A vehicle maker's central purchasing office buys handling equipment by tender for several plants. It needs a floor-standing six-axis robot arm on a pedestal, to move castings, door sets and welding tools between stations. The arm must also lift a part over its own top to a station behind it. Plant fitters, not the maker, will look after it. They want standard bearings and seals, and a way to restore every axis to its reference position with one hand-held probe.

The halls are dry but dusty, with oil mist. The drive cabinet stands apart and is already chosen; one power cable (24 B housing) and one M23 data cable lead to the robot. Users will fix their own hoses along the arm. This is a middle-priced product: tenders compare prices, but downtime costs more.

The maker is a foundry and machine shop that buys its drives. It sets at most twelve risers and twelve chills on a casting, and its mills cannot reach a face deep beside a tall part of the same piece.

| Need | Target |
|---|---|
| Load | 210 kg, its centre 200 mm ahead of the tool face |
| Reach, turning axis to wrist centre | 2700 mm |
| Turning about the foot | no dead sector |
| Speed of the three main axes | at least 75°/s |
| Speed of the wrist: first two axes, tool | at least 90°/s, 160°/s |
| Return to a taught point | within 0.2 mm |
| Runaway at full load and speed | main axes held by fixed stops |
| Mass with pedestal | at most 1900 kg |
| Foot on the floor | within 1500 x 1500 mm |
| Arm's standing plane | 460 mm above the floor, as on existing lines |
| Tool face | ISO 9409-1-160, eleven M10 |
| Supply | 600 V, 22 kW of motors |
| Quantity | 1000 a year |

**Design reasoning**

**Holding 210 kg at arm's length**

The load weighs 2060 N, and reach decides what it does to the joints. I put the shoulder 350 mm ahead of the turning axis and 750 mm above the base's underside, with a link of 1250 mm and a forearm of 1100 mm, offset by 55 mm. Stretched out, that gives 350 + 1250 + 1101 = 2701 mm.

With everything level, the load's centre lies 2.77 m from the shoulder and asks 5.7 kN m. My mass budget gives the link 170 kg at 0.5 m, the forearm 180 kg at 1.2 m and the wrist 120 kg at 2.2 m, another 5.5 kN m. A motor of 27 N m through 241 to 1 at 80% gives 5.2 kN m. Unaided, the shoulder would need more than twice that, and would also overload its 7 kN m reducer.

So the link needs a counterbalance. A gas cylinder is smaller, but plant fitters would have to check and recharge it. I choose three nested coil springs in a barrel that swings behind the shoulder, with a rod that pulls on a lug of the link. Together they give 54.5 N/mm. With the link upright they are compressed by 298 mm and pull 16 kN, almost through the axis. With it level they are compressed by 549 mm and pull 30 kN on a 200 mm lever, which is 6.0 kN m. They also help when the arm leans back. What remains for the motor is about 5.3 kN m at the worst place in front, and 10.0 − 4.4 = 5.6 kN m overhead to the rear. Both are slightly over the 5.2 kN m that it can lift slowly without pause, but under half the 12.15 kN m peak, and moves there are short. At 3500 rpm its 4.2 kW are only 11.5 N m, or 2.2 kN m at the shoulder, so its heating has to be worked out for the buyer's work cycle. At rest it has no friction to overcome, so its 27 N m hold 27 × 241 = 6.5 kN m. Long waits go on the brake.

A parallel linkage could keep the elbow's motor down at the column, but it would stop the forearm from folding over to the rear. I put that motor on the elbow, with a smaller reducer of the same ratio.

**Three drives for one wrist**

At the elbow the load asks 2060 N × 1.515 m = 3.1 kN m and the wrist about 1.1 kN m, against 4.4 kN m rated. Three wrist motors of 12 kg each, carried 1.1 m out, would add some 0.5 kN m compared with a place behind the elbow, and break that limit. So they stand one above another at the forearm's rear and drive through jointed shafts. The outer two shafts run at 9.5°, within the 12° that their joints allow. Spur pairs of 30 teeth, module 2, then bring them to the centre.

Axis 4 has a hollow reducer. A 25 mm tube runs through its 26 mm input, and a 12 mm core shaft through the tube. In the fork, mitre gears turn both drives sideways, and two AT10 belts carry them along one cheek. At peak torque a belt sees 2700 / (160 × 0.8) = 21 N m on a 39.8 mm radius, or 530 N; its twelve engaged teeth bear 640 N at full speed.

Axes 4 and 5 each hold 2060 × 0.415 = 0.86 kN m plus a little for the hand, against 1.4 kN m. Axis 6 has 0.8 kN m, enough for a load 0.39 m off centre.

**Stopping a runaway**

"No dead sector" means more than one turn: ±185°, with the stops 2° further on. A fixed pin and block cannot allow that. The column's 30 mm pin therefore drags a toothed ring round the base's neck until the tooth meets a buffer. The buffer's 80 kN at 255 mm becomes 98 kN at the pin, 208 mm out. A lug supports the pin to within 3 mm of the ring, so it bends with 98 kN × 14.5 mm / 2651 mm³ = 536 MPa.

Rubber alone would be too small for the energy. Axes 1 to 3 get crush tubes, renewed after a crash. I estimate 4.3, 3.0 and 1.15 kJ against ratings of 5.2, 3.5 and 1.5 kJ. On axes 1 and 3, tubes of 115 and 40 mm would take 4.5 and 1.2 kJ, which is only 4 to 5% more than the estimates. So these are 135 and 50 mm long, and fold at the same force. They leave the elbow 266° of travel: with the link upright, from 61° below level in front to 25° below level behind. My estimates leave out a motor that still drives. At peak it adds at least 10.8 × 77/255 = 3.3, 12.15 × 22/263 = 1.0 and 11 × 24/167 = 1.6 kJ, more than the tubes have left. Axis 2 needs a longer tube. On axes 1 and 3 the motor alone presses with 42 and 66 kN, against a mean of 56 and 48 kN from the tubes, so these must be stronger, and so must the parts that bear them. The column's wall must be thickened until an axis 2 crash can't crack it. How thick has to be worked out from its stress under the tube's 170 kN. Axis 5 has plain rubber buffers, good for teaching speed only.

**Iron near the floor, aluminium further out**

A kilogram at the wrist costs the shoulder 22 N m, and one in the middle of the link 6 N m. Base, column and link are ductile iron; forearm, fork and hand are cast aluminium. At a thousand a year, sand casting suits these hollow shapes. Cores need ways out, so the link's core prints form both of its cable mouths, and the column opens at its hood and rear hatch. Most milled faces carry 3 mm of stock. Each large reducer's seat is bored with its motor's seat in one set-up, because the pinion joins them.

The limit on risers makes me avoid lumps: the base's flange is pocketed from below, and the barrel's ribs are cored to an 11 mm wall. The mill cannot get down beside the base's neck, so the pedestal bolts clamp on hardened washers over cast seats. An emergency stop tips the base with an estimated 49 kN m; eight M24 bolts at 462 mm radius then see at most 27 kN each.

The pedestal is welded from plate: a 20 mm foot, two walls of 10 mm bent three times each, and a 30 mm top that is faced after welding. Its sides are flat, so it needs no mould. Round wrist pieces and shafts are turned; spur gears are hobbed and ground.

I buy the motors, cycloidal reducers, bearings, seals, belts, mitre gears, jointed shafts and crush tubes. Each motor has a brake and a resolver.

**Cables and reference positions**

Six motor cables and six resolver cables start at a box on the base's rear. They lie in a slack loop behind a two-piece guard, in 40 mm conduit, so that axis 1 can turn. A 36 mm conduit goes on through the hollow link and over the elbow. An earth wire ends at the link, which has no motor. Tapped bosses take the user's hoses.

Each axis has a gauge cartridge with a sprung pin. The pin dips deepest into a notch in the next link at zero, and one probe reads all six.

**Building and servicing it**

Pedestal, base, stop ring and box come first, then the first reducer, the column and its motor. The link arrives with the shoulder reducer already on it. The counterbalance is closed on a press and hung on sliding pins, while a split sleeve holds its rod out. Its springs push with 16 kN even then, and plant fitters could undo plain socket screws. So four M12 shear-head screws hold the lid, and keep only a smooth cone once they are tight. Each plant gets such a sleeve with its first robot, to put on before the pins are drawn; it isn't in the model yet. The forearm follows, then the wrist root as one unit, the three wrist motors with their shafts, the fork, the hand and the belts, then the harness, and last the hatch, the box lid and the guard. Belts lie under one cover, and wrist motors come off singly.

Two bolt rings are awkward. The shoulder's ring, behind the hood's lip, needs an offset nutrunner, as do four of the column's screws under the hood, and the fork's 24 bolts need an open-ended torque wrench.

**Against the brief**

The model that follows still lacks the thicker wall and the longer or stronger stops, and that holds up its release.

- Load: to be confirmed by weighing the parts and working out the motors' heating. The shoulder holds it with about 16% in hand, but the elbow with only about 4%, both on budgeted masses.
- Reach: met, 2701 mm.
- Over its top to the rear: met in reach; with axis 2 at −56° and the forearm level behind, the wrist centre lies 1036 + 1100 − 350 = 1786 mm behind the turning axis.
- Turning: met, 370°.
- Speed: met; 84°/s on the slowest main axis, 100 and 110°/s on the first two wrist axes, 184°/s at the tool.
- Return within 0.2 mm: to be tested.
- Fixed stops: missed on all three axes if the motor still drives. Axis 2 also misses without it, as its crash can crack the column's wall; until that is thickened, it needs inspection after each one. Axes 1 and 3 are to be tested, with 21 and 30% in hand once power is off.
- Mass: met on budget, 1677 kg; to be weighed.
- Foot: met, 1304 mm across flats.
- Standing plane: met, 460 mm.
- Tool face: met, eleven M10 and a pin on the 160 mm circle. A 15 mm adapter plate with M8 holes for grippers covers it, and comes off for tools that use the standard face.
- Supply: met, 21.5 kW at 600 V, through a 24 B and an M23 socket.
- One probe for all reference positions: met in the layout, with the same thread on all six gauges; room for the probe itself is to be tested.
- Dust and oil mist: to be tested.
- Standard bearings and seals: met for the loose ones; those inside the reducers come with them.
- Risers and chills: not shown; their number has to be worked out for each casting.
- Price, and capacity for a thousand a year: not costed.

The springs reach about 850 MPa, so a specialist peens and presets them; their fatigue life from 460 MPa up to that is to be worked out before release. One matter stays open in production: the link's outer wall may hold a small void beside its hose bosses, so the first castings are to be X-rayed there. If it shows, the bosses need a chill or a thinner section.

design.py (build123d, millimetres) builds the pieces and their assembly, and ends with product, the parts list, where each made piece names the folder of its shop programs. Its other words: bodies: what moves as one, the first standing still; joins: how the copies of a body hold; joints: a tree, each at 0 in the pose drawn; stops: copies that meet at the end of a range; loops: pins that close a linkage; couples: gears, screws, belts and cables; followers: pushed along until they touch; springs: their two ends; order: each copy with the way it comes from, and how far; show: about six seconds of the product at work; stands: false if it is held, hung or bolted down; mounted: what a wall, door or bench holds; pushed: stays until it is moved on; carries: the load of its use; yearly: how many are made in a year; spec: the ratings, loads, sizes and flows of such a product; drives: what moves each axis; tools: tool points with their payload; harnesses: wires and cables with their ends, holds and runs, cut to length. Part 1 of 5:

FILE: design.py
"""Six-axis robot for 210 kg, reach 2700, on its welded pedestal.

The robot's own frame has x forward, y to its left and z up from the underside of the base. Each link is drawn about its own axis.
"""
import math
from bisect import bisect
from collections import defaultdict, namedtuple
from functools import cache
from itertools import accumulate

from build123d import *


# ---------------------------------------------------------------- how sizes are written
X, Y, Z = Vector(1, 0, 0), Vector(0, 1, 0), Vector(0, 0, 1)
CENTRE = [(0, 0)]
PITCH = {3: 0.5, 4: 0.7, 5: 0.8, 6: 1, 8: 1.25, 10: 1.5, 12: 1.75, 16: 2, 20: 2.5, 24: 3, 30: 2}
CLEAR = {3: 3.4, 4: 4.5, 5: 5.5, 6: 6.6, 8: 9, 10: 11, 12: 13.5, 16: 17.5, 20: 22, 24: 25}
STOCK = 3  # machining stock on castings
LEAD = 0.5  # lead-in chamfer
EDGE_BREAK = 0.3  # on cut edges that a hand meets
TIGHT = 0.04  # what a ground and pressed pin has over its bore
BEARING_FIT = 0.011  # k5 seat of an inner ring
HOUSING_FIT = 0.02  # what the N7 seat of an outer ring has under its size
HUB_FIT = 0.012  # what a keyed hub's ground bore has under its size
O_RINGS, O_GROOVE = {164: 3, 196: 2, 201: 3, 262: 3, 291: 3, 364: 3}, 2.3  # bore and cord; a face groove squeezes the cord by 23%
PLAY = 0.06  # what a pilot has under its bore

# Machined features stand on a plane whose z points out of the metal.
Seat = namedtuple("Seat", "name plane d top bottom spots inner mouth", defaults=(CENTRE, 0, None))  # round face or bore; mouth: height of a fit's lead-in
Holes = namedtuple("Holes", "name plane spots d depth kind top", defaults=("through", 0))  # through, blind, tapped, tapped through, reamed, bored, honed, flat, notch
Groove = namedtuple("Groove", "name plane d top bottom bore spots", defaults=(CENTRE,))  # cut sideways, from a bore or a rim
Pocket = namedtuple("Pocket", "name plane circles top bottom")
Undercut = namedtuple("Undercut", "name plane circles top bottom bore")  # a pocket on the far side, cut through a bore
Spigot = namedtuple("Spigot", "name plane d top bottom outer spots", defaults=(CENTRE,))  # what stands when a shoulder is cut round it
Channel = namedtuple("Channel", "name plane circles top bottom width")  # a closed groove along an outline
Flanks = namedtuple("Flanks", "name plane circles top bottom sides")  # those sides of an outline, milled by the rim of a side cutter


def on(origin, normal, across=None):
    """The plane through origin that looks along normal."""
    return Plane(origin=origin, z_dir=normal, x_dir=across or (Y if abs(Vector(normal).X) > 0.999 else X))


def polar(r, angle):
    return r * math.cos(math.radians(angle)), r * math.sin(math.radians(angle))


def ring(r, count, first=0):
    return [polar(r, first + 360 * k / count) for k in range(count)]


def grid(x, y):
    return [(x, y), (-x, y), (-x, -y), (x, -y)]


def oblong(x0, x1, y0, y1, r):
    """The corner circles (x, y, radius) of a rounded rectangle."""
    return [(x1 - r, y1 - r, r), (x0 + r, y1 - r, r), (x0 + r, y0 + r, r), (x1 - r, y0 + r, r)]


def grown(circles, by):
    return [(x, y, r + by) for x, y, r in circles]


def radial(r, angle, z, lean=0):
    """The plane that looks outward from the z axis, tipped up by lean."""
    out, up = polar(1, lean)
    return on((*polar(r, angle), z), (*polar(out, angle), up), (*polar(1, angle + 90), 0))


def fitting_flats(*planes, d=24, deep=6):
    return [Holes("spot face", p.offset(deep), CENTRE, d, deep, "flat") for p in planes]


def plug_holes(plane, reach):
    return [Holes("oil way", plane, CENTRE, 9, reach), Holes("oil plug", plane, CENTRE, 12, 15, "tapped")]


def gauge_hole(plane, wall):
    return Holes("gauge cartridge", plane, CENTRE, 10, wall, "tapped through")


def gauge_plate_holes(plane, wall):
    under = plane.offset(-GAUGE_PLATE_THICK)
    return [Holes("gauge way", under, CENTRE, CLEAR[10], wall), Holes("gauge plate screws", under, GAUGE_PLATE_SCREWS, 5, 10, "tapped")]


def zero_notch(gauge):
    """The vee in the next link, which lies under a gauge's pin when the axis stands at zero."""
    return Holes("zero notch", gauge.offset(-GAUGE_REACH), CENTRE, NOTCH_D, NOTCH_D / 2, "notch")


def about_y(r, angle, y, centre=(0, 0)):
    """The plane that looks outward from an axis along y through centre (x, z); its x lies along that axis."""
    out, up = polar(1, angle)
    return on((centre[0] + r * out, y, centre[1] + r * up), (out, 0, up), Y)


def buffer_seat(r, angle, y, sense, centre):
    """The plane through an axis along y that looks toward rising (1) or falling (-1) angles; its x points outward."""
    out = about_y(r, angle, y, centre)
    return on(out.origin, out.z_dir.cross(Y) * sense, out.z_dir)


def swung(angle, *points):
    """Points or circles (x, y, ...) turned about the origin."""
    return [(*tuple(Vector(x, y).rotate(Axis.Z, angle))[:2], *rest) for x, y, *rest in points]


SIDE = Plane.XZ  # sketches in x and z, heights toward the right side (-y)
FRONT = Plane.YZ  # sketches in y and z, heights forward
LEFT = on((0, 0, 0), Y)  # heights toward the left side

# ---------------------------------------------------------------- axes
SHOULDER_OUT, SHOULDER_UP = 350, 750
LINK_LENGTH = 1250
FOREARM_LENGTH, ELBOW_OFFSET = 1100, 55
FLANGE_OUT, ADAPTER_THICK = 215, 15
RANGES = {"A1": [-185, 185], "A2": [-56, 90], "A3": [-205, 61], "A4": [-350, 350], "A5": [-125, 125], "A6": [-350, 350]}  # from link upright, forearm level

# ---------------------------------------------------------------- end stops and zero gauges
OVERRUN = 2  # degrees past each end of its range at which axis 1, 2, 3 or 5 meets its buffer
Buffer = namedtuple("Buffer", "d high stud length")
MAIN_BUFFER, WRIST_BUFFER = Buffer(50, 40, 10, 14), Buffer(30, 10, 6, 8)
# Axes 1 to 3 run on to rubber-tipped steel tubes, which fold in a crash and are then renewed. At rated load and speed, rotors included,
# axis 1 brings 4.3 kJ and stops in 77 mm, with 20 kN m at most; axis 2 brings 3 kJ and stops in 22 mm;
# axis 3 brings 1.15 kJ and stops in 24 mm
BASE_BUFFER, ELBOW_BUFFER, BUFFER_CROWN = Buffer(50, 135, 12, 14), Buffer(36, 50, 8, 10), 60
# The zeroing probe screws on to a cartridge in place of its cap, and presses the sprung pin on to the next link; the pin dips deepest at zero.
GAUGE_REACH, GAUGE_LIFT, GAUGE_STROKE, NOTCH_D, NOTCH_DRILL = 45, 3, 5, 6, 1.5  # seat to notch; the pin's clearance at rest, and its travel
GAUGE_FOOT, GAUGE_THREAD_END, GAUGE_COLLAR, GAUGE_TOP, PROBE_THREAD, PROBE_PITCH = -33, -9, 5, 18, 16, 1
GAUGE_NOSE, GAUGE_BORE, GAUGE_PIN_D = 7.8, 5, 4.98  # the reamed guide, 35 long, holds the ground pin's tip within 0.02
GAUGE_SPRING, GAUGE_SPRING_SPAN, GAUGE_SPRING_FREE = (0.6, 7, 6), (2, 15), 17  # wire, outside, active coils
GAUGE = [(GAUGE_BORE / 2, GAUGE_FOOT), (GAUGE_NOSE / 2, GAUGE_FOOT, -LEAD), (GAUGE_NOSE / 2, GAUGE_THREAD_END), (5, GAUGE_THREAD_END + 1), (5, -2.5), (4, -2.5),
         (4, 0), (10, 0), (10, GAUGE_COLLAR), (7.3, GAUGE_COLLAR), (7.3, GAUGE_COLLAR + 2), (PROBE_THREAD / 2, GAUGE_COLLAR + 2),
         (PROBE_THREAD / 2, GAUGE_TOP, -0.7), (4, GAUGE_TOP), (4, GAUGE_SPRING_SPAN[0]), (GAUGE_BORE / 2, GAUGE_SPRING_SPAN[0])]
GAUGE_TIP = GAUGE_LIFT - GAUGE_REACH
GAUGE_PIN = [(0, GAUGE_TIP), (1, GAUGE_TIP), (GAUGE_PIN_D / 2, GAUGE_TIP + 2.6), (GAUGE_PIN_D / 2, GAUGE_TOP, -0.3), (0, GAUGE_TOP)]
E_CLIP = (3.2, 0.6, 0.7)  # DIN 6799: groove, thickness, groove width
GAUGE_CLIPS = (GAUGE_FOOT - E_CLIP[1], GAUGE_SPRING_SPAN[1])
GAUGE_GROOVES = [Groove("clip groove", Plane.XY.offset(z), E_CLIP[0], E_CLIP[2], 0, GAUGE_PIN_D) for z in (GAUGE_CLIPS[0], GAUGE_CLIPS[1] + E_CLIP[1] - E_CLIP[2])]
GAUGE_PLATE, GAUGE_PLATE_THICK, GAUGE_PLATE_SCREWS = [(13, 0, 11), (-13, 0, 11)], 8, [(17, 0), (-17, 0)]

# ---------------------------------------------------------------- servo motors, inside
Motor = namedtuple("Motor", "flange plate pilot bolts screw body length shaft stub key sockets")
MAIN_MOTOR = Motor(180, 16, 160, grid(72.5, 72.5), 12, 172, 208, 32, 25, (10, 19), [((106, 15, -120), Y), ((106, 15, -165), Y)])
WRIST_MOTOR = Motor(150, 14, 130, ring(82.5, 4, 45), 10, 140, 178, 20, 42, (6, 11.5), [((93, 18, -118), Z), ((93, -18, -148), Z)])
MOTOR_SEAL, MOTOR_SEAL_AT = (35, 52, 7), -3  # DIN 3760, in a main motor's front shield: it keeps the reducer's oil from winding and brake

# ---------------------------------------------------------------- two-stage cycloidal reducers of axes 1 to 3, inside
# z runs from the motor toward the output.
Reducer = namedtuple("Reducer", "pins_r pin_d body_r bearing_r carrier_r flange_r flange bolts post output drain")
LARGE = Reducer(155, 14, 180, 166, 145, 235, (0, 66), ring(195, 24), (100, 120, 24), [polar(116, 60 + 120 * k + a) for k in range(3) for a in (-21, -7, 7, 21)],
                (116, 0))
SMALL = Reducer(130, 12, 144, 136, 118, 170, (40, 66), ring(157, 16, 11.25), (82, 96, 18), ring(100, 12, 15), (0, -100))
RING_PINS, ECCENTRIC = 48, 2
SPUR_MODULE, SUN_TEETH, PLANET_TEETH, SPUR_SHIFT = 2, 12, 60, 0.3
CRANKS = ring(SPUR_MODULE * (SUN_TEETH + PLANET_TEETH) / 2, 3)
MAIN_RATIO = 1 + RING_PINS * PLANET_TEETH // SUN_TEETH
SPUR_Z, CASE_Z, DISC_Z, OUTPUT_Z = (-40, -25), (-22, 88), (8, 31, 54), 92
DISC_WIDTH, CRANK_JOURNAL, CRANK_THROW = 22.8, 30, 56
SUN_BEARING, SUN_BEARING_Z, END_ROOM = (12, 32), (-18, -2), 2  # a double-row bearing holds the pinion both ways; the motor's shaft floats in it
STOP_PIN_R, STOP_PIN_ANGLE, STOP_PIN_D, STOP_PIN_LENGTH, STOP_PIN_FOOT = 208, 37.5, 30, 90, 22  # in the large case's flange
STOP_PIN_AT = polar(STOP_PIN_R, -STOP_PIN_ANGLE)
# On axis 1 a solid lug holds the pin down to 3 mm over the stop ring, so 98 kN bend it with 540 MPa
STOP_LUG, STOP_LUG_END = [(*polar(r, a - STOP_PIN_ANGLE), 4) for r, a in ((176, -11), (228, -11), (228, 0), (228, 11), (176, 11))], CASE_Z[1] - 2
# A diamond pin bears on two lands and is relieved toward the round fit that it serves, so it sets only the angle. Pins stand half in each piece
DIAMOND_PIN_D, DIAMOND_LAND, DIAMOND_FLANK, PIN_DEEP, PIN_SLIP = 12, 2.5, 30, 20, 0.03
CASE_PIN = polar(195, 97.5)  # a large case is centred by its pilot; its screws hold 70 kN m by friction
MAIN_BEARING_WIDTH, MAIN_SEAL_WIDTH = 24, 8
CARRIER_SCREW_SEAT = -5
MOTOR_BACK, ELBOW_MOTOR_BACK = 72, 218  # from a reducer's zero back to its motor's face

# ---------------------------------------------------------------- cycloidal reducers of the wrist, inside
Compact = namedtuple("Compact", "flange_r flange body_r body carrier_r face bolts screw output output_screw ratio o_ring gauge dowel")
WRIST_GEAR = Compact(120, 18, 98, 48, 73, 28, ring(111, 20, 9), 8, [p for k, p in enumerate(ring(58, 14)) if k % 7 not in (2, 5)], 10, 159, 201,
                     (-90, -16), (10, (39, 0)))
HAND_GEAR = Compact(102, 16, 80, 40, 60, 20, ring(93, 20, 9), 6, ring(38, 10), 8, 89, 164, (36, -27), (6, (0, 29)))
INPUT_D, CARRIER_BORE = 32, 44
DOWEL_PRESSED, DOWEL_DEEP = 10, 11  # a dowel is pressed into its flange on the bench and slides into the carrier, so that no bearing takes the force


def compact_gauge(size):
    """The seat of the gauge whose pin passes through the case to a notch in the carrier."""
    return radial(size.carrier_r + GAUGE_REACH, *size.gauge)


# ---------------------------------------------------------------- pedestal
PEDESTAL_HIGH, PEDESTAL_FLAT, PEDESTAL_WALL, PEDESTAL_BEND = 460, 565, 10, 16
FOOT_FLAT, FOOT_OPEN, FOOT_THICK = 652, 480, 20
TOP_THICK, TOP_OPEN, TOP_FACED = 30, 500, 2  # the seat for the base is faced after welding
WINDOW = oblong(-145, 145, 105, 235, 28)
ANCHORS, ANCHOR_D = [polar(625, 45 * k + a) for k in range(8) for a in (-12, 12)], 24

# ---------------------------------------------------------------- base
BASE_R, BASE_FLAT, BOLT_R, BOLT_SEAT = 487, 458, 462, 36
A1_ZERO = 353  # height of the axis 1 reducer's mounting face
NECK_TOP, NECK_UNDER = A1_ZERO - OUTPUT_Z, 222
FLOOR_UNDER, TROUGH_FLOOR = 5, 27  # floor and flared neck bear the 49 kN m of an emergency stop at under 180 MPa
# Axis 1 turns more than once round: its stop pin drags a toothed ring along the neck, until the tooth meets a buffer
RING_BORE, RING_R, RING_THICK, RING_PLAY, TOOTH_R = 309, 182, 25, 1, 284
TOOTH_HALF, BUFFER_LEAN, A1_STOP_R = 8, 10, 255  # degrees: the tooth's flanks are radial, and square to a buffer at half its stroke
RING_SEAT, TOOTH_ANGLE = NECK_TOP + STOCK - RING_THICK, STOP_PIN_ANGLE + 180
RING_TRAVEL = RANGES["A1"][1] + OVERRUN - 180 + TOOTH_HALF + math.degrees(math.asin(STOP_PIN_D / 2 / STOP_PIN_R))
BUFFER_BACK = (BUFFER_CROWN - polar(A1_STOP_R, BUFFER_LEAN)[1]) / polar(1, BUFFER_LEAN)[0] - BUFFER_CROWN + BASE_BUFFER.high
A1_STOPS = [(on((0, 0, 0), Z, (*polar(1, TOOTH_ANGLE + side * (RING_TRAVEL + TOOTH_HALF + BUFFER_LEAN)), 0)), side) for side in (1, -1)]
A1_BUFFERS = [on(floor.from_local_coords((A1_STOP_R, side * BUFFER_BACK, RING_SEAT + RING_THICK / 2)), floor.y_dir * -side, Z) for floor, side in A1_STOPS]
# Height, then circles outward and back from a buffer's seat: the buttress on the neck, and the post that it carries
BUTTRESS = [(TROUGH_FLOOR - 5, [(278, -2, 10), (253, 46, 10), (207, 43, 10), (232, -21, 10)]), (RING_SEAT - 14, [(277, 2, 5), (259, 45, 5), (122, -11, 5), (140, -50, 5)])]
BUFFER_POST = [(RING_SEAT - 20, [(277, 2.5, 5), (259, 44, 5), (224, 31, 5), (233, 2.5, 5)]), (RING_SEAT + 39, [(277, 2.5, 3), (259, 44, 3), (224, 31, 3), (233, 2.5, 3)])]
A1_GAUGE = on((387, 0, 317), Z)  # its nose runs inside the guard's lip
GAUGE_POST = [(TROUGH_FLOOR - 5, oblong(374, 431, -22, 22, 8)), (A1_GAUGE.origin.Z - GAUGE_REACH, oblong(381, 402, -14, 14, 4))]
GUARD_FOOT, GUARD_TOP, GUARD_THICK, GUARD_LIP = (433, 100), (404, 298), 2, 7
GUARD_PLAY = 0.15  # room for the paint between the guard and its cone seat
GUARD_SEAM = 2  # between the two halves
GUARD_LEAN = math.degrees(math.atan2(GUARD_FOOT[0] - GUARD_TOP[0], GUARD_TOP[1] - GUARD_FOOT[1]))


def guard_r(z, under=0):
    return GUARD_FOOT[0] - (z - GUARD_FOOT[1]) * math.tan(math.radians(GUARD_LEAN)) - under / math.cos(math.radians(GUARD_LEAN))


BASE_PROFILE = [(0, 246), (92, 246, 6), (96, NECK_UNDER, 6), (136, NECK_UNDER, 10), (228, FLOOR_UNDER, 20), (424, FLOOR_UNDER), (427, -STOCK), (BASE_R, -STOCK),
                (BASE_R - 3, 44, 6), (441, 62, 8), (437, 99), (guard_r(99, GUARD_THICK), 99),
                (guard_r(124, GUARD_THICK), 124), (418, 124, 3), (414, TROUGH_FLOOR, 12), (241, TROUGH_FLOOR, 50), (168, 192, 40), (166, RING_SEAT + STOCK),
                (158, RING_SEAT + STOCK), (157, NECK_TOP + 2 * STOCK), (92, NECK_TOP + 2 * STOCK), (88, NECK_TOP - 2, 3), (0, NECK_TOP - 2)]
BOLT_GROUPS, PIN_ANGLES = (45, 135, 225, 315), (0, 90)
BASE_BOLTS = [polar(BOLT_R, g + a) for g in BOLT_GROUPS for a in (-7, 7)]
SOCKET_ROOM = 58  # for a 36 mm impact socket
BASE_JACKS = [polar(BOLT_R, g) for g in BOLT_GROUPS]
BASE_PINS = [polar(BOLT_R, a) for a in PIN_ANGLES]
DRAINS = ring(385, 8, 22.5)
BOX_FACE = on((-490, 0, 58), -X, -Y)
BOX_PAD_TOP, BOX_PAD_HALF = 110, 99
CABLE_PORT, GROMMET_AT, GROMMET_THICK = oblong(-45, 45, -30, 30, 20), (-8, 0, -20), 10
BOX_SCREWS = Holes("box screws", BOX_FACE, grid(75, 24), 8, 16, "tapped", 1)
EARTH_SCREW, LOCK_WASHER, EARTH_LUG = Holes("earth screw", BOX_FACE, [(75, 0)], 6, 14, "tapped", 1), 0.7, 1
GUARD_SCREWS = [radial(guard_r(112), a, 112, GUARD_LEAN) for a in (30, 90, 150, 210, 270, 330)]
HOSE_D, LOOP_HOSE_D, CLIP_EAR, CLIP_THICK = 48, 53, 48, 3  # conduits of 36 along the arm, and of 40 in the base
CLIP_HIGH = HOSE_D / 2 + CLIP_THICK
BASE_CLIP = on((*polar(270, 232), TROUGH_FLOOR + 6), Z, (*polar(1, 232), 0))  # at a clip's screw, x toward the hose
BASE_PLUG = on((*LARGE.drain, NECK_UNDER), -Z)  # drains axis 1, reached through the pedestal
BASE_DRAIN = plug_holes(BASE_PLUG, NECK_TOP - BASE_PLUG.origin.Z)
BASE_STOPS = [*[Holes("buffer", p, CENTRE, BASE_BUFFER.stud, 17, "tapped") for p in A1_BUFFERS], zero_notch(A1_GAUGE)]
BASE_HOLES = [Holes("bolt holes", Plane.XY.offset(BOLT_SEAT), BASE_BOLTS + BASE_JACKS, CLEAR[24], BOLT_SEAT + STOCK),
              Holes("locating holes", Plane.XY.offset(BOLT_SEAT), BASE_PINS, 20.25, BOLT_SEAT + STOCK),
              Holes("drains", Plane.XY.offset(TROUGH_FLOOR), DRAINS, 9, TROUGH_FLOOR - FLOOR_UNDER),
              Holes("clip screw", BASE_CLIP, CENTRE, 8, 14, "tapped"),
              *[Holes("guard screw", p.offset(-GUARD_THICK), CENTRE, 6, 18, "tapped through", 1) for p in GUARD_SCREWS]]
BASE_RING = Holes("carrier screws", Plane.XY.offset(NECK_TOP), LARGE.output, 16, 27, "tapped")
BASE_PADS = [[(*polar(r, group + a), 23.5) for r, a in ((BOLT_R + 1, half), (BOLT_R + 1, -half), (BASE_R, -half), (BASE_R, half))]
             for group, half in [(g, 8) for g in BOLT_GROUPS] + [(g, 1.5) for g in PIN_ANGLES]]
# The pockets under the flange follow its rim, so the outer wall is even
BASE_POCKETS = [[(*polar(452, a), 15) for a in (start, (start + end) / 2, end)]
                for start, end in ((9, 29), (61, 81), (99, 119), (242, 252), (288, 298), (331, 351))]
BASE_CUTS = [Seat("standing face", on((0, 0, 0), -Z), 2 * BASE_R + 32, STOCK, 0, inner=840),
             Seat("neck top", Plane.XY.offset(NECK_TOP), 322, 2 * STOCK, STOCK, inner=172),
             Seat("carrier seat", Plane.XY.offset(NECK_TOP), 2 * LARGE.carrier_r, STOCK, 0, inner=172, mouth=STOCK),
             Spigot("ring seat", Plane.XY.offset(RING_SEAT), RING_BORE - RING_PLAY, RING_THICK + STOCK, 0, 348),
             Flanks("box face", on((BOX_FACE.origin.X, 0, 0), -Z), oblong(-100, 0, -150, 150, 40), STOCK, -BOX_PAD_TOP - 4, (3,))]

# ---------------------------------------------------------------- connector box, drawn on BOX_FACE
BOX, BOX_DEEP, BOX_WALL, LID_THICK = oblong(-140, 140, -50, 180, 16), 135, 7, 4
LID_SCREWS = [(x, y) for x, y, _ in oblong(-140, 140, -50, 180, 14)]
BOARD_AT, BOARD_SIZE, BOARD_HOLES, STANDOFF = (0, 110), (220, 90, 1.6), [(x, y) for x in (-104, 0, 104) for y in (-39, 39)], 8
BOARD_POSTS = [(BOARD_AT[0] + x, BOARD_AT[1] + y) for x, y in BOARD_HOLES]
POST_HIGH = 14
GASKET, GASKET_THICK, GASKET_SEAT = grown(BOX, -2.5), 3, 2  # the lid bears on the rim, and squeezes the foam by a third
RESOLVER_PLUGS_AT, DATA_PLUG_AT, PROBE_PLUG_AT = [(x, -26) for x in (-84, -54, -24, 24, 54, 84)], (-88, 27), (88, 27)
GASKET_OPENING = [(132, -16), (132, 146), (106, 172), (-106, 172), (-132, 146), (-132, -16), (-106, -42), (106, -42)]
POWER_SOCKET, POWER_CUTOUT, POWER_SCREWS = oblong(-70, 70, -22, 22, 4), oblong(-56, 56, -17.5, 17.5, 3), grid(65, 16)  # heavy-duty housing, size 24 B
DATA_SOCKET_AT, PROBE_SOCKET_AT = (-85, 135), (85, 135)
Socket = namedtuple("Socket", "flange screws neck thread high")  # half the flange's width; the data plug, M23, can't enter the probe's M12 socket
DATA_SOCKET, PROBE_SOCKET = Socket(16, grid(12, 12), 20, 23, 22), Socket(13, grid(9, 9), 12, 12, 14)
LID_SOCKETS = {"Signal socket": (DATA_SOCKET_AT, DATA_SOCKET), "Probe socket": (PROBE_SOCKET_AT, PROBE_SOCKET)}
PORT_GASKET, PORT_GASKET_WIDTH = oblong(-88, 88, -38.5, 38.5, 12), 9  # its middle line, round the port and all five screws
BOX_DRAIN = on((-100, -49.3, 105), -Y)  # in the bottom, past the pedestal's edge
BOX_CUTS = [Pocket("back", on((0, 0, 0), -Z, -X), grown(BOX, 2), STOCK, 0),
            Pocket("cable port", on((0, 0, 0), -Z, -X), CABLE_PORT, 0, -BOX_WALL - 1),
            Channel("gasket groove", on((0, 0, 0), -Z, -X), PORT_GASKET, 0, -GASKET_SEAT, PORT_GASKET_WIDTH + 1),
            Holes("drain", BOX_DRAIN, CENTRE, 12, BOX_WALL + 1, "tapped through", 1),
            Holes("fixing holes", on((0, 0, 0), -Z, -X), BOX_SCREWS.spots, CLEAR[8], BOX_WALL),
            Holes("earth screw", on((0, 0, 0), -Z, -X), [(-x, y) for x, y in EARTH_SCREW.spots], CLEAR[6], BOX_WALL),
            Holes("standoffs", Plane.XY.offset(POST_HIGH), BOARD_POSTS, 3, 8, "tapped"),
            Pocket("lid face", Plane.XY.offset(BOX_DEEP), grown(BOX, 8), STOCK, 0),
            Pocket("gasket seat", Plane.XY.offset(BOX_DEEP), grown(GASKET, 0.3), 0, -GASKET_SEAT),
            Holes("lid screws", Plane.XY.offset(BOX_DEEP), LID_SCREWS, 6, 14, "tapped")]

# ---------------------------------------------------------------- rotating column
A2_FACE, COLUMN_LEFT, COLUMN_RIGHT, DECK, COLUMN_WALL = 28, 280, -114, 400, 14
A1_GEAR = on((0, 0, A1_ZERO), -Z)
A2_GEAR = on((SHOULDER_OUT, A2_FACE, SHOULDER_UP), -Y)
CASE_GRIP, A2_LAND = 45, 428  # wall under the heads of the case screws, and the raised face that the case bears on
# Each screw bears on a hardened washer, with 380 MPa, and this on a seat that is back-faced through the hole, square to the case's face.
CASE_HOLE, CASE_SPOT, CASE_WASHER_D, CASE_WASHER = 18.5, 28.5, 28, 3
TURNTABLE = [(0, 303), (436, 303), (435, 316, -3), (374, 324, 12), (362, DECK - 3, 14), (0, DECK + 2)]
# y, then circles in x and z: hood, saddle, rear top, rear, heel, toe, throat
CHEEK = [(COLUMN_RIGHT, [(350, 740, 190), (-290, 1060, -350), (-345, 635, 68), (-372, 520, 40), (-335, 362, 40), (350, 340, 22), (440, 430, -70)]),
         (25, [(350, 750, 236), (-270, 1064, -350), (-348, 648, 60), (-378, 520, 40), (-342, 360, 40), (352, 338, 22), (440, 430, -70)]),
         (150, [(350, 750, 233), (-195, 1062, -350), (-340, 660, 48), (-374, 525, 40), (-322, 361, 40), (322, 339, 22), (408, 418, -70)]),
         (200, [(345, 750, 222), (-168, 1060, -350), (-336, 662, 44), (-368, 528, 40), (-302, 362, 40), (288, 340, 22), (375, 405, -68)]),
         (232, [(318, 746, 204), (-160, 1058, -350), (-333, 663, 42), (-364, 531, 40), (-285, 362, 40), (250, 340, 22), (338, 392, -66)]),
         (262, [(245, 722, 165), (-158, 1057, -350), (-330, 664, 40), (-360, 533, 39), (-268, 363, 39), (195, 341, 22), (283, 385, -64)]),
         (COLUMN_LEFT, [(160, 672, 112), (-158, 1056, -358), (-328, 664, 31), (-358, 534, 31), (-260, 364, 33), (130, 342, 20), (220, 395, -70)])]
LINK_ROOM = [(680, -20, 45), (130, 5, 20), (72, -78, -38), (0, -175, 40), (680, -260, 45)]  # where the axis 2 reducer and the link's hub turn
TUB = [(50, 212, 45), (-280, 200, 58), (-320, -56, 40), (-25, -26, 70)]
GEAR_WALL = [(0, 0), (230, 0), (228, CASE_GRIP), (160, CASE_GRIP, -3), (156, 60, -4), (124, 62), (122, MOTOR_BACK + STOCK),
             (0, MOTOR_BACK + STOCK)]  # leftward from A2_GEAR
MOTOR_BOSS = [(0, 40), (154, 40), (150, 58, -4), (0, 60)]  # upward from A1_GEAR
HOOD_WINDOW = [(350, 755, 170), (178, 655, 46)]
# z, then circles in x and y
WING = [(310, [(-270, -305, 16), (-90, -400, 16), (190, -352, 16), (-30, -73, -300)]),
        (365, [(-325, -350, 16), (-130, -410, 16), (70, -392, 16), (-98, -86, -300)]),
        (425, [(-385, -408, 17), (-190, -424, 17), (-50, -414, 17), (-185, -103, -300)]),
        (482, [(-400, -427, 16), (-230, -431, 16), (-135, -426, 16), (-229, -113, -300)])]
BALANCER_AT = Vector(-345, -262, 635)
CHEEK_GAP, TRUNNION_SEAT, TRUNNION_D, TRUNNION_BUSH = 148, 40, 45, 50  # from the barrel's axis to each cheek as cast
BARREL_HALF, BUSH_FLANGE, BUSH_FLANGE_D, TRUNNION_PLAY = 147, 2.5, 58, 0.2
TRUNNION_GAP = BARREL_HALF + BUSH_FLANGE + TRUNNION_PLAY  # to each milled face
TRUNNION_END, LOCK_AT, LOCK_SEAT, LOCK_TOP = -8, -24, 72, 85  # a screw from above draws each pin against its bore: its place in the cheek, and its heights
PIN_CAP_D, PIN_CAP_SINK = 78, 2
PIN_HEAD, PIN_SCREWS = 10, ring(31, 3, 90)  # the rod's pin slides in, and is screwed on by its head
BRACKET = [(-335, 695, 25), (-385, 703, 17), (-412, 462, 15), (-120, 462, 15), (-120, 484, 15)]
BRACKET_FACE = on(BALANCER_AT - Y * (CHEEK_GAP + TRUNNION_SEAT), -Y)
BOSS_FACE = on(BALANCER_AT + Y * (CHEEK_GAP + TRUNNION_SEAT), Y)
TRUNNION_LOCKS = [on(face.offset(LOCK_AT).origin + Z * LOCK_SEAT, Z) for face in (BRACKET_FACE, BOSS_FACE)]
FORK_RIBS, RIB_FACE = (65, -85), COLUMN_LEFT + 11
CHEEK_PAD, CHEEK_PAD_FACE = oblong(-22, 30, -45, 175, 16), on((-330, COLUMN_LEFT + 4, 625), Y)
HOOD_BOSS, EYE_BOSSES = on((335, 100, 989), Z), [on((224, 205, 948), Z), on((-345, 229, 709), Z)]
FORK_POCKET_SCREWS = [on((x, RIB_FACE, z), Y) for z in (650, 485) for x in FORK_RIBS]
BLANKED = [*FORK_POCKET_SCREWS[:2], CHEEK_PAD_FACE, *EYE_BOSSES]
HATCH_FACE, HATCH, HATCH_OPENING = on((-424, 110, 570), -X), oblong(-115, 115, -85, 85, 14), oblong(-88, 88, -58, 58, 20)
HATCH_SCREWS = Holes("hatch screws", HATCH_FACE, grid(100, 70), 6, 12, "tapped")
RISER_SLOT = [(*polar(298, 138), 42), (*polar(304, 160), 42), (*polar(302, 182), 42)]  # the harness comes up here
UNDERSIDE = [(0, 300), (362, 300), (349, 384, -7), (242, 385, -4), (237, A1_ZERO - STOCK), (0, A1_ZERO - STOCK)]
GEAR_ROOM = [(0, 10), (LARGE.body_r - STOCK, 10), (LARGE.body_r - STOCK, -25), (142, -25), (140, -45, -2), (MAIN_MOTOR.pilot / 2 - STOCK, -45),
             (MAIN_MOTOR.pilot / 2 - STOCK, -80), (0, -80)]
HOSE_PORT = (305, 442)
A1_SCREW_FLATS = Holes("cored flats", Plane.XY.offset(A1_ZERO + CASE_GRIP + 95), LARGE.bolts, 32, 95, "flat")  # with room to lift each screw in
A1_NICHE = LARGE.bolts[14]  # this screw stands in a niche of the tub's wall
NICHE_WALL = [(DECK - 5, oblong(-28, 28, -28, -5, 10)), (500, oblong(-27, 27, -27, -5, 10)), (540, oblong(-24, 24, -21, -5, 7)), (715, oblong(-24, 24, -21, -5, 7))]
LOOP_CLIP = on((*polar(272, 222), A1_ZERO + 15), -Z, (*polar(1, 222), 0))
DECK_CLIP = on((HOSE_PORT[0] - CLIP_EAR, -30, HOSE_PORT[1] - CLIP_HIGH), Z)

SHOULDER = (SHOULDER_OUT, SHOULDER_UP)
A2_GAUGE = about_y(226 + GAUGE_REACH, 180, -66)  # about axis 2; inside the tub
COLUMN_GAUGES = [A1_GAUGE, Plane(Pos(SHOULDER_OUT, 0, SHOULDER_UP) * A2_GAUGE.location)]
A1_PLUGS = [on((*polar(124, angle), A1_ZERO + 63), Z) for angle in (75, 105)]  # filler and vent, in the ceiling 5 above the spur gears
A2_PLUG = on(A2_GEAR.from_local_coords((*polar(234, 82.5), -29)), (polar(1, 82.5)[0], 0, polar(1, 82.5)[1]), Y)
COLUMN_DRAIN = on(A2_GEAR.from_local_coords((0, -135, -60)), Y)  # drains axis 2, under its motor
A2_STOP_R, A2_STOP_Y, A2_STOPS = 263, -66, ((219, 1), (149, -1))  # each buffer's angle, and the way it looks
A2_BUFFERS = [buffer_seat(A2_STOP_R, angle, A2_STOP_Y, sense, SHOULDER) for angle, sense in A2_STOPS]
# About axis 2: the noses on the wall behind the hub that carry the buffers
A2_NOSES = [[(*polar(290, A2_STOPS[0][0]), 0), (*polar(238, A2_STOPS[0][0]), 0), (-250, -82, 0), (-250, -215, 0)],
            [(*polar(238, A2_STOPS[1][0]), 0), (*polar(290, A2_STOPS[1][0]), 0), (-268, 85, 12), (-250, 25, 0), (-244, 64, 0)]]
TUB_BEAD = [(150, 32, 26), (88, 62, 30), (66, 0, 22), (84, -100, 26)]  # thickens the rim where the wall turns round the link's hub


def gear_seat(plane, d):
    """What a large reducer and its motor need of the column."""
    return [Seat("case face", plane, d, STOCK, 0, inner=2 * LARGE.body_r - 12),
            Seat("case pilot", plane, 2 * LARGE.body_r, 0, -24, inner=2 * LARGE.body_r - 20, mouth=0),
            Seat("motor pilot", plane, MAIN_MOTOR.pilot, -44, -MOTOR_BACK - STOCK - 1, inner=MAIN_MOTOR.pilot - 20, mouth=-45),
            Holes("motor screws", plane.offset(-45), MAIN_MOTOR.bolts, MAIN_MOTOR.screw, MOTOR_BACK - 45, "tapped through"),
            Holes("case screws", plane, LARGE.bolts, CASE_HOLE, CASE_GRIP),
            Groove("screw seats", plane, CASE_SPOT, CASE_WASHER - CASE_GRIP, -CASE_GRIP - 1, CASE_HOLE, LARGE.bolts),
            Holes("case pin", plane, [CASE_PIN], DIAMOND_PIN_D + PIN_SLIP, PIN_DEEP + 2, "reamed")]


COLUMN_CUTS = [*gear_seat(A1_GEAR, 2 * LARGE.flange_r + 6),
               Undercut("motor face", A1_GEAR, oblong(-96, 96, -96, 96, 50), -MOTOR_BACK, -MOTOR_BACK - STOCK - 1, MAIN_MOTOR.pilot),
               Groove("motor face", A2_GEAR, 250, -MOTOR_BACK, -MOTOR_BACK - STOCK - 1, MAIN_MOTOR.pilot),
               *gear_seat(A2_GEAR, A2_LAND + 4)]
BALANCER_SEAT = [Seat("cap recess", BRACKET_FACE, PIN_CAP_D, 0, -PIN_CAP_SINK),
                 *[Holes("trunnion bore", BRACKET_FACE.offset(-z), CENTRE, TRUNNION_BUSH, TRUNNION_SEAT + STOCK + 1, "honed")
                   for z in (0, TRUNNION_SEAT + 2 * CHEEK_GAP - STOCK)],
                 Flanks("trunnion cheeks", on(BALANCER_AT, Z), oblong(-120, 90, -TRUNNION_GAP, TRUNNION_GAP, 40), LOCK_TOP + 15, -60, (0, 2)),
                 *[cut for p in TRUNNION_LOCKS for cut in (Holes("lock screw head", p.offset(LOCK_TOP - LOCK_SEAT), CENTRE, 18, LOCK_TOP - LOCK_SEAT, "flat", 2),
                                                           Holes("lock screw", p, CENTRE, CLEAR[10], LOCK_SEAT - TRUNNION_BUSH / 2 + 2))]]
COLUMN_HOLES = [HATCH_SCREWS,
                *[Holes("fork pocket screws", p, CENTRE, 16, 26, "tapped through") for p in FORK_POCKET_SCREWS],
                *[Holes("lifting eye", p, CENTRE, 16, wall, "tapped through") for p, wall in zip(BLANKED[2:], (20, 42, 26))],
                Holes("dress pack screws", CHEEK_PAD_FACE, [(5, 50), (5, 95)], 6, 10, "tapped"),
                Holes("range stop holes", A2_GEAR.offset(-CASE_GRIP).reverse(), [polar(217, a) for a in (75, 90, 105)], 14, 20, "blind"),
                Holes("fork pocket screws", BRACKET_FACE, [(10, -160), (160, -160)], 16, 22, "tapped"),
                *[Holes("clip screw", p, CENTRE, 8, 14, "tapped") for p in (LOOP_CLIP, DECK_CLIP)],
                *[Holes("buffer", p, CENTRE, MAIN_BUFFER.stud, 16, "tapped") for p in A2_BUFFERS],
                Holes("way for the driver", Plane.XY.offset(862), MAIN_MOTOR.bolts[3:], 12.5, 168),
                *map(gauge_hole, COLUMN_GAUGES, (14, 31)),
                *[Holes("oil plug", p, CENTRE, 12, 19, "tapped through") for p in A1_PLUGS], *plug_holes(A2_PLUG, 96),
                Holes("oil drain", COLUMN_DRAIN, CENTRE, 12, 17, "tapped through")]

# ---------------------------------------------------------------- link arm, about axis 2
LINK_WALL, HUB_FACE, ELBOW_FACE = 11, 40, 185
# z, rear, front, outer side, inner side, corner radius
BEAM = [(-80, -178, 196, -318, -150, 30), (40, -182, 214, -343, -150, 30), (200, -170, 204, -378, -153, 32), (480, -150, 172, -418, -180, 36),
        (650, -142, 158, -428, -195, 38),
        (850, -135, 143, -428, -208, 40), (1100, -122, 125, -408, -220, 40), (LINK_LENGTH, -124, 124, -385, -222, 40)]
HUB = [(0, HUB_FACE - STOCK), (228, HUB_FACE - STOCK), (226, 110, 100), (216, 188, 22), (0, 196)]
HUB_ROOM = [(0, 82), (84, 82), (94, 103), (142, 103), (152, 80), (213, 76, -6), (205, 177, -9), (0, 184)]
HEAD = [(0, ELBOW_FACE - 2 * STOCK), (141, ELBOW_FACE - 2 * STOCK), (138, 260, 100), (130, 392), (0, 392)]
HEAD_ROOM = [(0, 225), (122, 225, -4), (116, 420), (0, 420)]
TOP_SCOOP = [(-470, 1085, 0), (-425, 1135, 38), (-120, 1095, -265), (-240, 1420, 0), (-470, 1420, 0)]  # circles in y and z
LINK_MOUTH = oblong(-92, 92, 1103, 1260, 60)  # the lip where the hose comes out
# z, then the opening: a bulkhead inside the lip carries the forearm's torsion from the open head into the closed box
LINK_COLLAR = [(1045, oblong(-122, 126, -410, -222, 36)), (1085, oblong(-78, 58, -378, -272, 36)), (1150, oblong(-78, 58, -378, -272, 36))]
LOW_SCOOP = [(-197, -85, 0), (-345, -2, 0), (-400, -2, 0), (-400, -150, 0), (-197, -150, 0)]
MOUTH_CORNERS = [(168, -76), (-152, -76)]  # bosses tie the hub's cover to the side walls
ARCH = [(5, -85, 112), (5, -200, 150)]
ROD_PIN_AT, ROD_PIN_D, LUG_HALF, LUG_SLOT = (-210, -25), 30, 56, 29  # the slot clears the corners of the rod's lock nut
LUG = [(*ROD_PIN_AT, 55), (-140, -45, 32), (-128, 210, 32)]
ROD_ROOM = [(*ROD_PIN_AT, 44), (-285, 130, 40), (-350, -25, 30), (-150, -150, 40)]
ROD_NOTCH = oblong(-200, -160, -40, 22, 4)  # squares the wall behind the rod end
EYE_DEPTH, EYE_SHOULDER, BALL_HALF, NIP = LUG_HALF - 8, 36, 11, 0.04
SPACER_FLOOR = -EYE_DEPTH - LUG_SLOT - 4
LUG_FACE = on((ROD_PIN_AT[0], BALANCER_AT.Y - EYE_DEPTH, ROD_PIN_AT[1]), -Y)
STOP_LUGS = [swung(angle + end + sense * OVERRUN, *[(r, sense * (MAIN_BUFFER.high + back), corner)
                                                    for r, back, corner in ((215, 0, 0), (277, 0, 0), (264, 20, 10), (188, 82, 0))][::sense])
             for (angle, sense), end in zip(A2_STOPS, RANGES["A2"][::-1])]
ELBOW = (0, LINK_LENGTH)
A3_STOP_R, A3_STOP_Y, A3_STOPS = 167, -191, ((-76.5, 1), (-94.5, -1))  # a block under the head carries both buffers of axis 3
A3_BUFFERS = [buffer_seat(A3_STOP_R, angle, A3_STOP_Y, sense, ELBOW) for angle, sense in A3_STOPS]
A3_BLOCK = [(*polar(r, A3_STOPS[k][0]), 0) for r, k in ((130, 1), (190, 1), (190, 0), (130, 0))]
A3_GAUGE_AT = (169 + GAUGE_REACH, -121, -126)  # radius, angle, y
LINK_HUB = on((0, A2_FACE - OUTPUT_Z, 0), Y)
LINK_HEAD = on((0, -ELBOW_FACE, LINK_LENGTH), Y)
HEAD_GRIP, SEAT_RELIEF, CLAMP_HOLE = 37, 150, 30
LINK_PADS = [on((0, -380, 150), -Y), on((-20, -422, 1030), -Y)]  # outer faces of the pads that carry the hose holders
PAD_THICK, HOLDER_HIGH, HOLDER_SCREWS = 32, 52, [(-20, 0), (20, 0)]
LINK_BOSSES = [Holes("dress pack screws", on((0, y, z), -Y), [(62, 0), (-86, 0)], 10, 12, "tapped") for y, z in ((-425, 465), (-436, 625))]
LINK_GAUGE = about_y(*A3_GAUGE_AT, ELBOW)
GAUGE_ARM, GAUGE_ARM_THICK = [(0, 0, 13), (-104, 18, 0), (-104, -18, 0)], 20
LINK_EARTH = on((113, -103, -35), -Y)  # inside the hub
LINK_HOLES = [Holes("carrier screws", LINK_HUB, LARGE.output, 16, 27, "tapped"),
              Holes("pin screws", LUG_FACE, PIN_SCREWS, 6, EYE_DEPTH - LUG_SLOT, "tapped through"),
              *LINK_BOSSES, gauge_hole(LINK_GAUGE, GAUGE_ARM_THICK), zero_notch(A2_GAUGE),
              *[Holes("buffer", p, CENTRE, ELBOW_BUFFER.stud, 12, "tapped") for p in A3_BUFFERS],
              Holes("earth screw", LINK_EARTH, CENTRE, 6, 14, "tapped"),
              Holes("way to the oil drain", LINK_HEAD, [(0, -SMALL.drain[1])], 20, HEAD_GRIP + 4)]
LINK_CUTS = [Seat("hub face", LINK_HUB, 462, 24 + STOCK, 24, inner=350),
             Seat("case room", LINK_HUB, 2 * LARGE.body_r + 6, 2 * STOCK, STOCK, inner=2 * LARGE.carrier_r - 10),
             Seat("carrier seat", LINK_HUB, 2 * LARGE.carrier_r, 2 * STOCK, 0, inner=SEAT_RELIEF, mouth=STOCK),
             Seat("head face", LINK_HEAD, 2 * SMALL.body_r + 6, 2 * STOCK, STOCK, inner=SEAT_RELIEF),
             Seat("carrier seat", LINK_HEAD, 2 * SMALL.carrier_r, STOCK, 0, inner=SEAT_RELIEF, mouth=STOCK),
             Holes("carrier screws", LINK_HEAD, SMALL.output, CLEAR[16], HEAD_GRIP + 14), Seat("core vent", on((0, -198, 772), Y), 45, 0, -22),
             Holes("screw seats", on((0, -ELBOW_FACE - HEAD_GRIP - 25, LINK_LENGTH), -Y), SMALL.output, 28, 25, "flat"),
             Seat("pin head", LUG_FACE, 82, 16, 0), Seat("shoulder bore", LUG_FACE, EYE_SHOULDER, 0, SPACER_FLOOR, mouth=0),
             Holes("pin bore", LUG_FACE.offset(SPACER_FLOOR), CENTRE, ROD_PIN_D, EYE_DEPTH + LUG_HALF + SPACER_FLOOR + 1, "bored"),
             *[Holes("holder screws", p, HOLDER_SCREWS, CLEAR[6], PAD_THICK) for p in LINK_PADS],
             *[Holes("holder screw heads", p, HOLDER_SCREWS, 11, 7, "flat") for p in LINK_PADS]]

# ---------------------------------------------------------------- spring counterbalance, z from the trunnions toward the rod eye, inside
ROD_PIN = Vector(SHOULDER_OUT + ROD_PIN_AT[0], BALANCER_AT.Y, SHOULDER_UP + ROD_PIN_AT[1])
EYE_AT = (ROD_PIN - BALANCER_AT).length
BARREL_REAR, BARREL_FLOOR, BARREL_FRONT, BARREL_R, BARREL_BORE = -228, 343, 365, 137, 127
BARREL_BAND, BUSH_BOSS = BARREL_R + 5, 39
BARREL_RIB = [(0, 295, 26), (0, 140, 26)]  # along its outer side
BARREL = [(0, BARREL_REAR - STOCK), (BARREL_BAND, BARREL_REAR - STOCK), (BARREL_BAND, BARREL_REAR + 20), (BARREL_R, BARREL_REAR + 25),
          (BARREL_R, -34), (BARREL_BAND, -28), (BARREL_BAND, 28), (BARREL_R, 34), (BARREL_R, 315),
          (BARREL_BAND, 320), (BARREL_BAND, BARREL_FRONT - 6, 14), (55, BARREL_FRONT - 3), (52, BARREL_FRONT + STOCK), (0, BARREL_FRONT + STOCK)]

BARREL_ROOM = [(0, BARREL_REAR - 10), (BARREL_BORE, BARREL_REAR - 10), (BARREL_BORE, BARREL_FLOOR, 6), (BUSH_BOSS, BARREL_FLOOR),
               (BUSH_BOSS - 1, BARREL_FLOOR - 20, 3), (0, BARREL_FLOOR - 20)]
TIE_R, TIE_RIB = 146, 15
TIES = ring(TIE_R, 4, 45)
# Ahead of the lid's screws, a flute cores each rib out to an even wall. It runs out at both ends: heights, and how far it is drawn in there
TIE_WALL, FLUTE_RUN = 11, [(BARREL_REAR + 35, 30), (BARREL_REAR + 60, 0), (BARREL_FLOOR - 24, 0), (BARREL_FLOOR - 2, 30)]
FLUTE = [(TIE_R, 0, TIE_RIB - TIE_WALL), (100, 56, 0), (100, -56, 0)]
ROD_D, ROD_REAR, EYE_NECK, EYE_SHANK, EYE_THREAD, EYE_PITCH, EYE_BALL = 40, BARREL_REAR + 44, 62, 110, 30, 2, 40.7
ROD_LENGTH = round(EYE_AT - EYE_NECK - ROD_REAR)
BUSH_OUT, BUSH_LENGTH, BELLOWS_SCREWS = 44, 20, ring(46, 3, 90)
# A steel tube carries the rod's second bush 245 behind the first. The weight of piston and springs then presses it with 0.8 MPa,
# and the piston sinks 0.4 of its 4 mm of room.
ROD_GUIDE_REAR, ROD_GUIDE_SEAT, ROD_GUIDE_TIGHT, ROD_GUIDE_COLLAR = 100, 55, 0.07, 4
ROD_BUSHES = [Plane.XY.offset(BARREL_FRONT), on((0, 0, ROD_GUIDE_REAR), -Z)]
ROD_GUIDE = [(BUSH_OUT / 2, ROD_GUIDE_REAR, -LEAD), (27, ROD_GUIDE_REAR, -1), (27, BARREL_FLOOR - 22), ((ROD_GUIDE_SEAT + ROD_GUIDE_TIGHT) / 2, BARREL_FLOOR - 20),
             ((ROD_GUIDE_SEAT + ROD_GUIDE_TIGHT) / 2, BARREL_FRONT - ROD_GUIDE_COLLAR), (29.5, BARREL_FRONT - ROD_GUIDE_COLLAR), (29.5, BARREL_FRONT, -LEAD),
             (BUSH_OUT / 2, BARREL_FRONT, -LEAD), (BUSH_OUT / 2, BARREL_FRONT - BUSH_LENGTH), (21, BARREL_FRONT - BUSH_LENGTH), (21, ROD_GUIDE_REAR + BUSH_LENGTH),
             (BUSH_OUT / 2, ROD_GUIDE_REAR + BUSH_LENGTH)]
PISTON_FACE, SEAT_FACE, BARREL_LID_THICK = BARREL_REAR + 19, BARREL_FLOOR - 5, 10
SPRING_FITTED, SPRING_FREE = SEAT_FACE - PISTON_FACE, 845
# The springs give 54.5 N/mm: 16 kN with the link upright and 30 kN with it level, at 460 to 850 MPa with the curvature factor.
OUTER_SPRING, MIDDLE_SPRING, INNER_SPRING = (23, 246, 8.5), (18, 190, 11.5), (13, 144, 16)  # wire, outside, active coils
# A plastic tube at each end keeps the slender inner spring straight. The spring stands on their flanges, and is shorter by these.
GUIDE_D, GUIDE_BORE, GUIDE_LENGTH, GUIDE_FLANGE = 115, 96, 115, 4


def spring_seats(face):
    """A ring centres each of the two outer springs by its bore, and a spigot the inner one's guide."""
    outer, middle = (outside - 2 * wire - 1 for wire, outside, _ in (OUTER_SPRING, MIDDLE_SPRING))
    return [Spigot("middle spring seat", face, middle, SEAT_RING, 0, outer - 7), Spigot("inner spring seat", face, GUIDE_BORE - 0.3, SEAT_RING, 0, middle - 7)]


SEAT_R, SEAT_RING, OUTER_RING_R = OUTER_SPRING[1] / 2, 10, OUTER_SPRING[1] / 2 - OUTER_SPRING[0] - 0.5
PISTON = [(17, PISTON_FACE - 15), (SEAT_R, PISTON_FACE - 15, -1), (SEAT_R, PISTON_FACE, -1), (OUTER_RING_R, PISTON_FACE), (OUTER_RING_R, PISTON_FACE + SEAT_RING, -1),
          (40, PISTON_FACE + SEAT_RING), (36, ROD_REAR + 6, -3), (ROD_D / 2 + 0.05, ROD_REAR + 6, -LEAD), (ROD_D / 2 + 0.05, ROD_REAR), (11, ROD_REAR),
          (11, ROD_REAR - 20), (17, ROD_REAR - 20)]
SPRING_SEAT = [(BUSH_BOSS + 0.5, SEAT_FACE - SEAT_RING), (OUTER_RING_R, SEAT_FACE - SEAT_RING, -1), (OUTER_RING_R, SEAT_FACE), (SEAT_R, SEAT_FACE),
               (SEAT_R, BARREL_FLOOR, -2), (BUSH_BOSS + 0.5, BARREL_FLOOR, -2)]
PISTON_CUTS, SPRING_SEAT_CUTS = spring_seats(Plane.XY.offset(PISTON_FACE)), spring_seats(on((0, 0, SEAT_FACE), -Z))
SPRING_GUIDE = [(GUIDE_BORE / 2, 0, -1), (INNER_SPRING[1] / 2, 0, -LEAD), (INNER_SPRING[1] / 2, GUIDE_FLANGE), (GUIDE_D / 2, GUIDE_FLANGE, 1),
                (GUIDE_D / 2, GUIDE_LENGTH - 20), (GUIDE_D / 2 - 6, GUIDE_LENGTH), (GUIDE_BORE / 2, GUIDE_LENGTH)]
BARREL_SIDES = [on((0, way * BARREL_HALF, 0), Y * way) for way in (1, -1)]
BARREL_CUTS = [Seat("lid face", on((0, 0, BARREL_REAR), -Z), 2 * (TIE_R + TIE_RIB) + 4, STOCK, 0, inner=2 * BARREL_BORE - 6),
               Holes("lid screws", on((0, 0, BARREL_REAR), -Z), TIES, 12, 28, "tapped"),
               Seat("nose", Plane.XY.offset(BARREL_FRONT), 112, STOCK, 0), Seat("guide collar", Plane.XY.offset(BARREL_FRONT), 60, 0, -ROD_GUIDE_COLLAR, inner=40),
               Seat("rod guide", Plane.XY.offset(BARREL_FRONT), ROD_GUIDE_SEAT, -ROD_GUIDE_COLLAR, -44, inner=40, mouth=-ROD_GUIDE_COLLAR),
               Holes("bellows screws", Plane.XY.offset(BARREL_FRONT), BELLOWS_SCREWS, 5, 12, "tapped"),
               *[cut for p in BARREL_SIDES for cut in (Seat("trunnion face", p, 96, STOCK, 0), Seat("trunnion bush", p, TRUNNION_BUSH, 0, -26, mouth=0))]]
TRUNNION_SHOULDER = TRUNNION_GAP - CHEEK_GAP - TRUNNION_SEAT + 0.3
TRUNNION_PIN = [(0, TRUNNION_END), (TRUNNION_BUSH / 2 - 0.01, TRUNNION_END, -LEAD), (TRUNNION_BUSH / 2 - 0.01, TRUNNION_SHOULDER + 1.5),
                (TRUNNION_D / 2 - 0.025, TRUNNION_SHOULDER), (TRUNNION_D / 2 - 0.025, -TRUNNION_SEAT - 20, -1), (0, -TRUNNION_SEAT - 20)]
TRUNNION_PIN_HOLES = [Holes("puller thread", Plane.XY.offset(TRUNNION_END), [(0, -12)], 8, 12, "tapped"),
                      Holes("lock screw", radial(TRUNNION_BUSH / 2, 90, LOCK_AT), CENTRE, 10, 16, "tapped")]
# The pin's shoulder nips the rod end's ball against a spacer in the far cheek.
EYE_PIN = [(0, PIN_HEAD), (39, PIN_HEAD, -1), (39, 0), (EYE_SHOULDER / 2 - 0.01, 0), (EYE_SHOULDER / 2 - 0.01, BALL_HALF - EYE_DEPTH, -1),
           (ROD_PIN_D / 2 - 0.01, BALL_HALF - EYE_DEPTH), (ROD_PIN_D / 2 - 0.01, -102, -1), (0, -102)]
EYE_SPACER = [(ROD_PIN_D / 2 + 0.05, SPACER_FLOOR), (EYE_SHOULDER / 2 - 0.05, SPACER_FLOOR, -LEAD), (EYE_SHOULDER / 2 - 0.05, NIP - BALL_HALF - EYE_DEPTH, -0.8),
              (ROD_PIN_D / 2 + 0.05, NIP - BALL_HALF - EYE_DEPTH, -0.3)]
PIN_HOLES = [Holes("screw holes", Plane.XY.offset(PIN_HEAD), PIN_SCREWS, CLEAR[6], PIN_HEAD),
             Holes("screw heads", Plane.XY.offset(PIN_HEAD), PIN_SCREWS, 11, 6, "flat"),
             Holes("puller thread", Plane.XY.offset(PIN_HEAD), CENTRE, 10, 16, "tapped")]

# ---------------------------------------------------------------- forearm, about axis 4 under the elbow
ARM_REAR, ARM_FRONT, MOTOR_PITCH, ARM_BORE = -200, 552, 158, 200
A3_GEAR = on((0, OUTPUT_Z - ELBOW_FACE, ELBOW_OFFSET), -Y)
A3_MOTOR = on(A3_GEAR.offset(-ELBOW_MOTOR_BACK).origin, Y)
ARM_PLANE = Plane(origin=(0, 0, 0), x_dir=X, z_dir=-Y)
# x, bottom, top, left side, right side (toward -y), fullness
ARM_TUBE = [(-192, -70, 125, -80, 80, 3.5), (-140, -98, 155, -112, 112, 3.5), (0, -118, 165, -121, 131, 3.5), (150, -125, 142, -122, 133, 2.9),
            (300, -127, 125, -124, 128, 2.2),
            (420, -124, 123, -123, 123, 2), (ARM_FRONT + STOCK, -120, 120, -120, 120, 2)]
ARM_FAN = [(ARM_REAR - STOCK, -256, 252, -86, 86, 9), (-150, -250, 246, -86, 86, 8), (80, -192, 192, -84, 84, 5), (260, -134, 122, -68, 68, 3.5),
           (380, -98, 90, -48, 48, 2.5)]
ARM_ROOM = [(-170, -238, 234, -73, 73, 7), (-120, -230, 226, -74, 74, 6), (80, -176, 174, -80, 80, 2.8), (150, -146, 145, -91, 92, 2.2),
            (220, -122, 121, -102, 104, 2.1),
            (330, -110, 108, -108, 110, 2), (450, -107, 107, -107, 107, 2), (510, -97, 97, -97, 97, 2), (ARM_FRONT + 10, -96, 96, -96, 96, 2)]
ELBOW_BARREL = [(0, -57), (176, -57), (170, SMALL.flange[0] + STOCK), (0, SMALL.flange[0] + STOCK)]
ELBOW_ROOM = [(0, 60), (SMALL.body_r - STOCK + 1, 60), (SMALL.body_r - 5, -44, -2), (0, -44)]
WRIST_MOTORS = {"A4": MOTOR_PITCH, "A6": 0, "A5": -MOTOR_PITCH}
ARM_BACK, ARM_NOSE = on((ARM_REAR, 0, 0), -X), FRONT.offset(ARM_FRONT)
ELBOW_SEAL = (45, 62, 8)
CASE_SCREWS = WRIST_GEAR.bolts[::10]  # two of the ring end in the gear case, and keep the wrist shut when it is off the arm
WRIST_SCREWS = [p for p in WRIST_GEAR.bolts if p not in CASE_SCREWS]
HAND_HOLE = on((414, 117, 0), Y)
BRACKET_PAD, BRACKET_SCREWS = on((252, -62, 134), Z), [(-20, 0), (20, 0)]
CLAMP_BRACKET, BRACKET_THICK = [(22, 6, 12), (-22, 6, 12), (-33, -126, 15), (33, -102, 15)], 8
CLAMP_AT, CLAMP_SKEW, CLAMP_SCREWS, CLAMP_HIGH = -114, 20, [(-35, 0), (35, 0)], 40
CLAMP_SEAT = on((0, CLAMP_AT, BRACKET_THICK), Z, (*polar(1, CLAMP_SKEW), 0))
ARM_CLIP = on((-30, 122, 182), Y, Z)
ARM_BOSSES = [on(at, Y) for at in ((190, 108, 100), (50, 88, -125), (-50, 88, -125))]
ARM_TOP_PAD, ARM_TOP_SCREWS = on((-150, 0, 252), Z), [(-16, 0), (16, 0)]  # for a dress pack
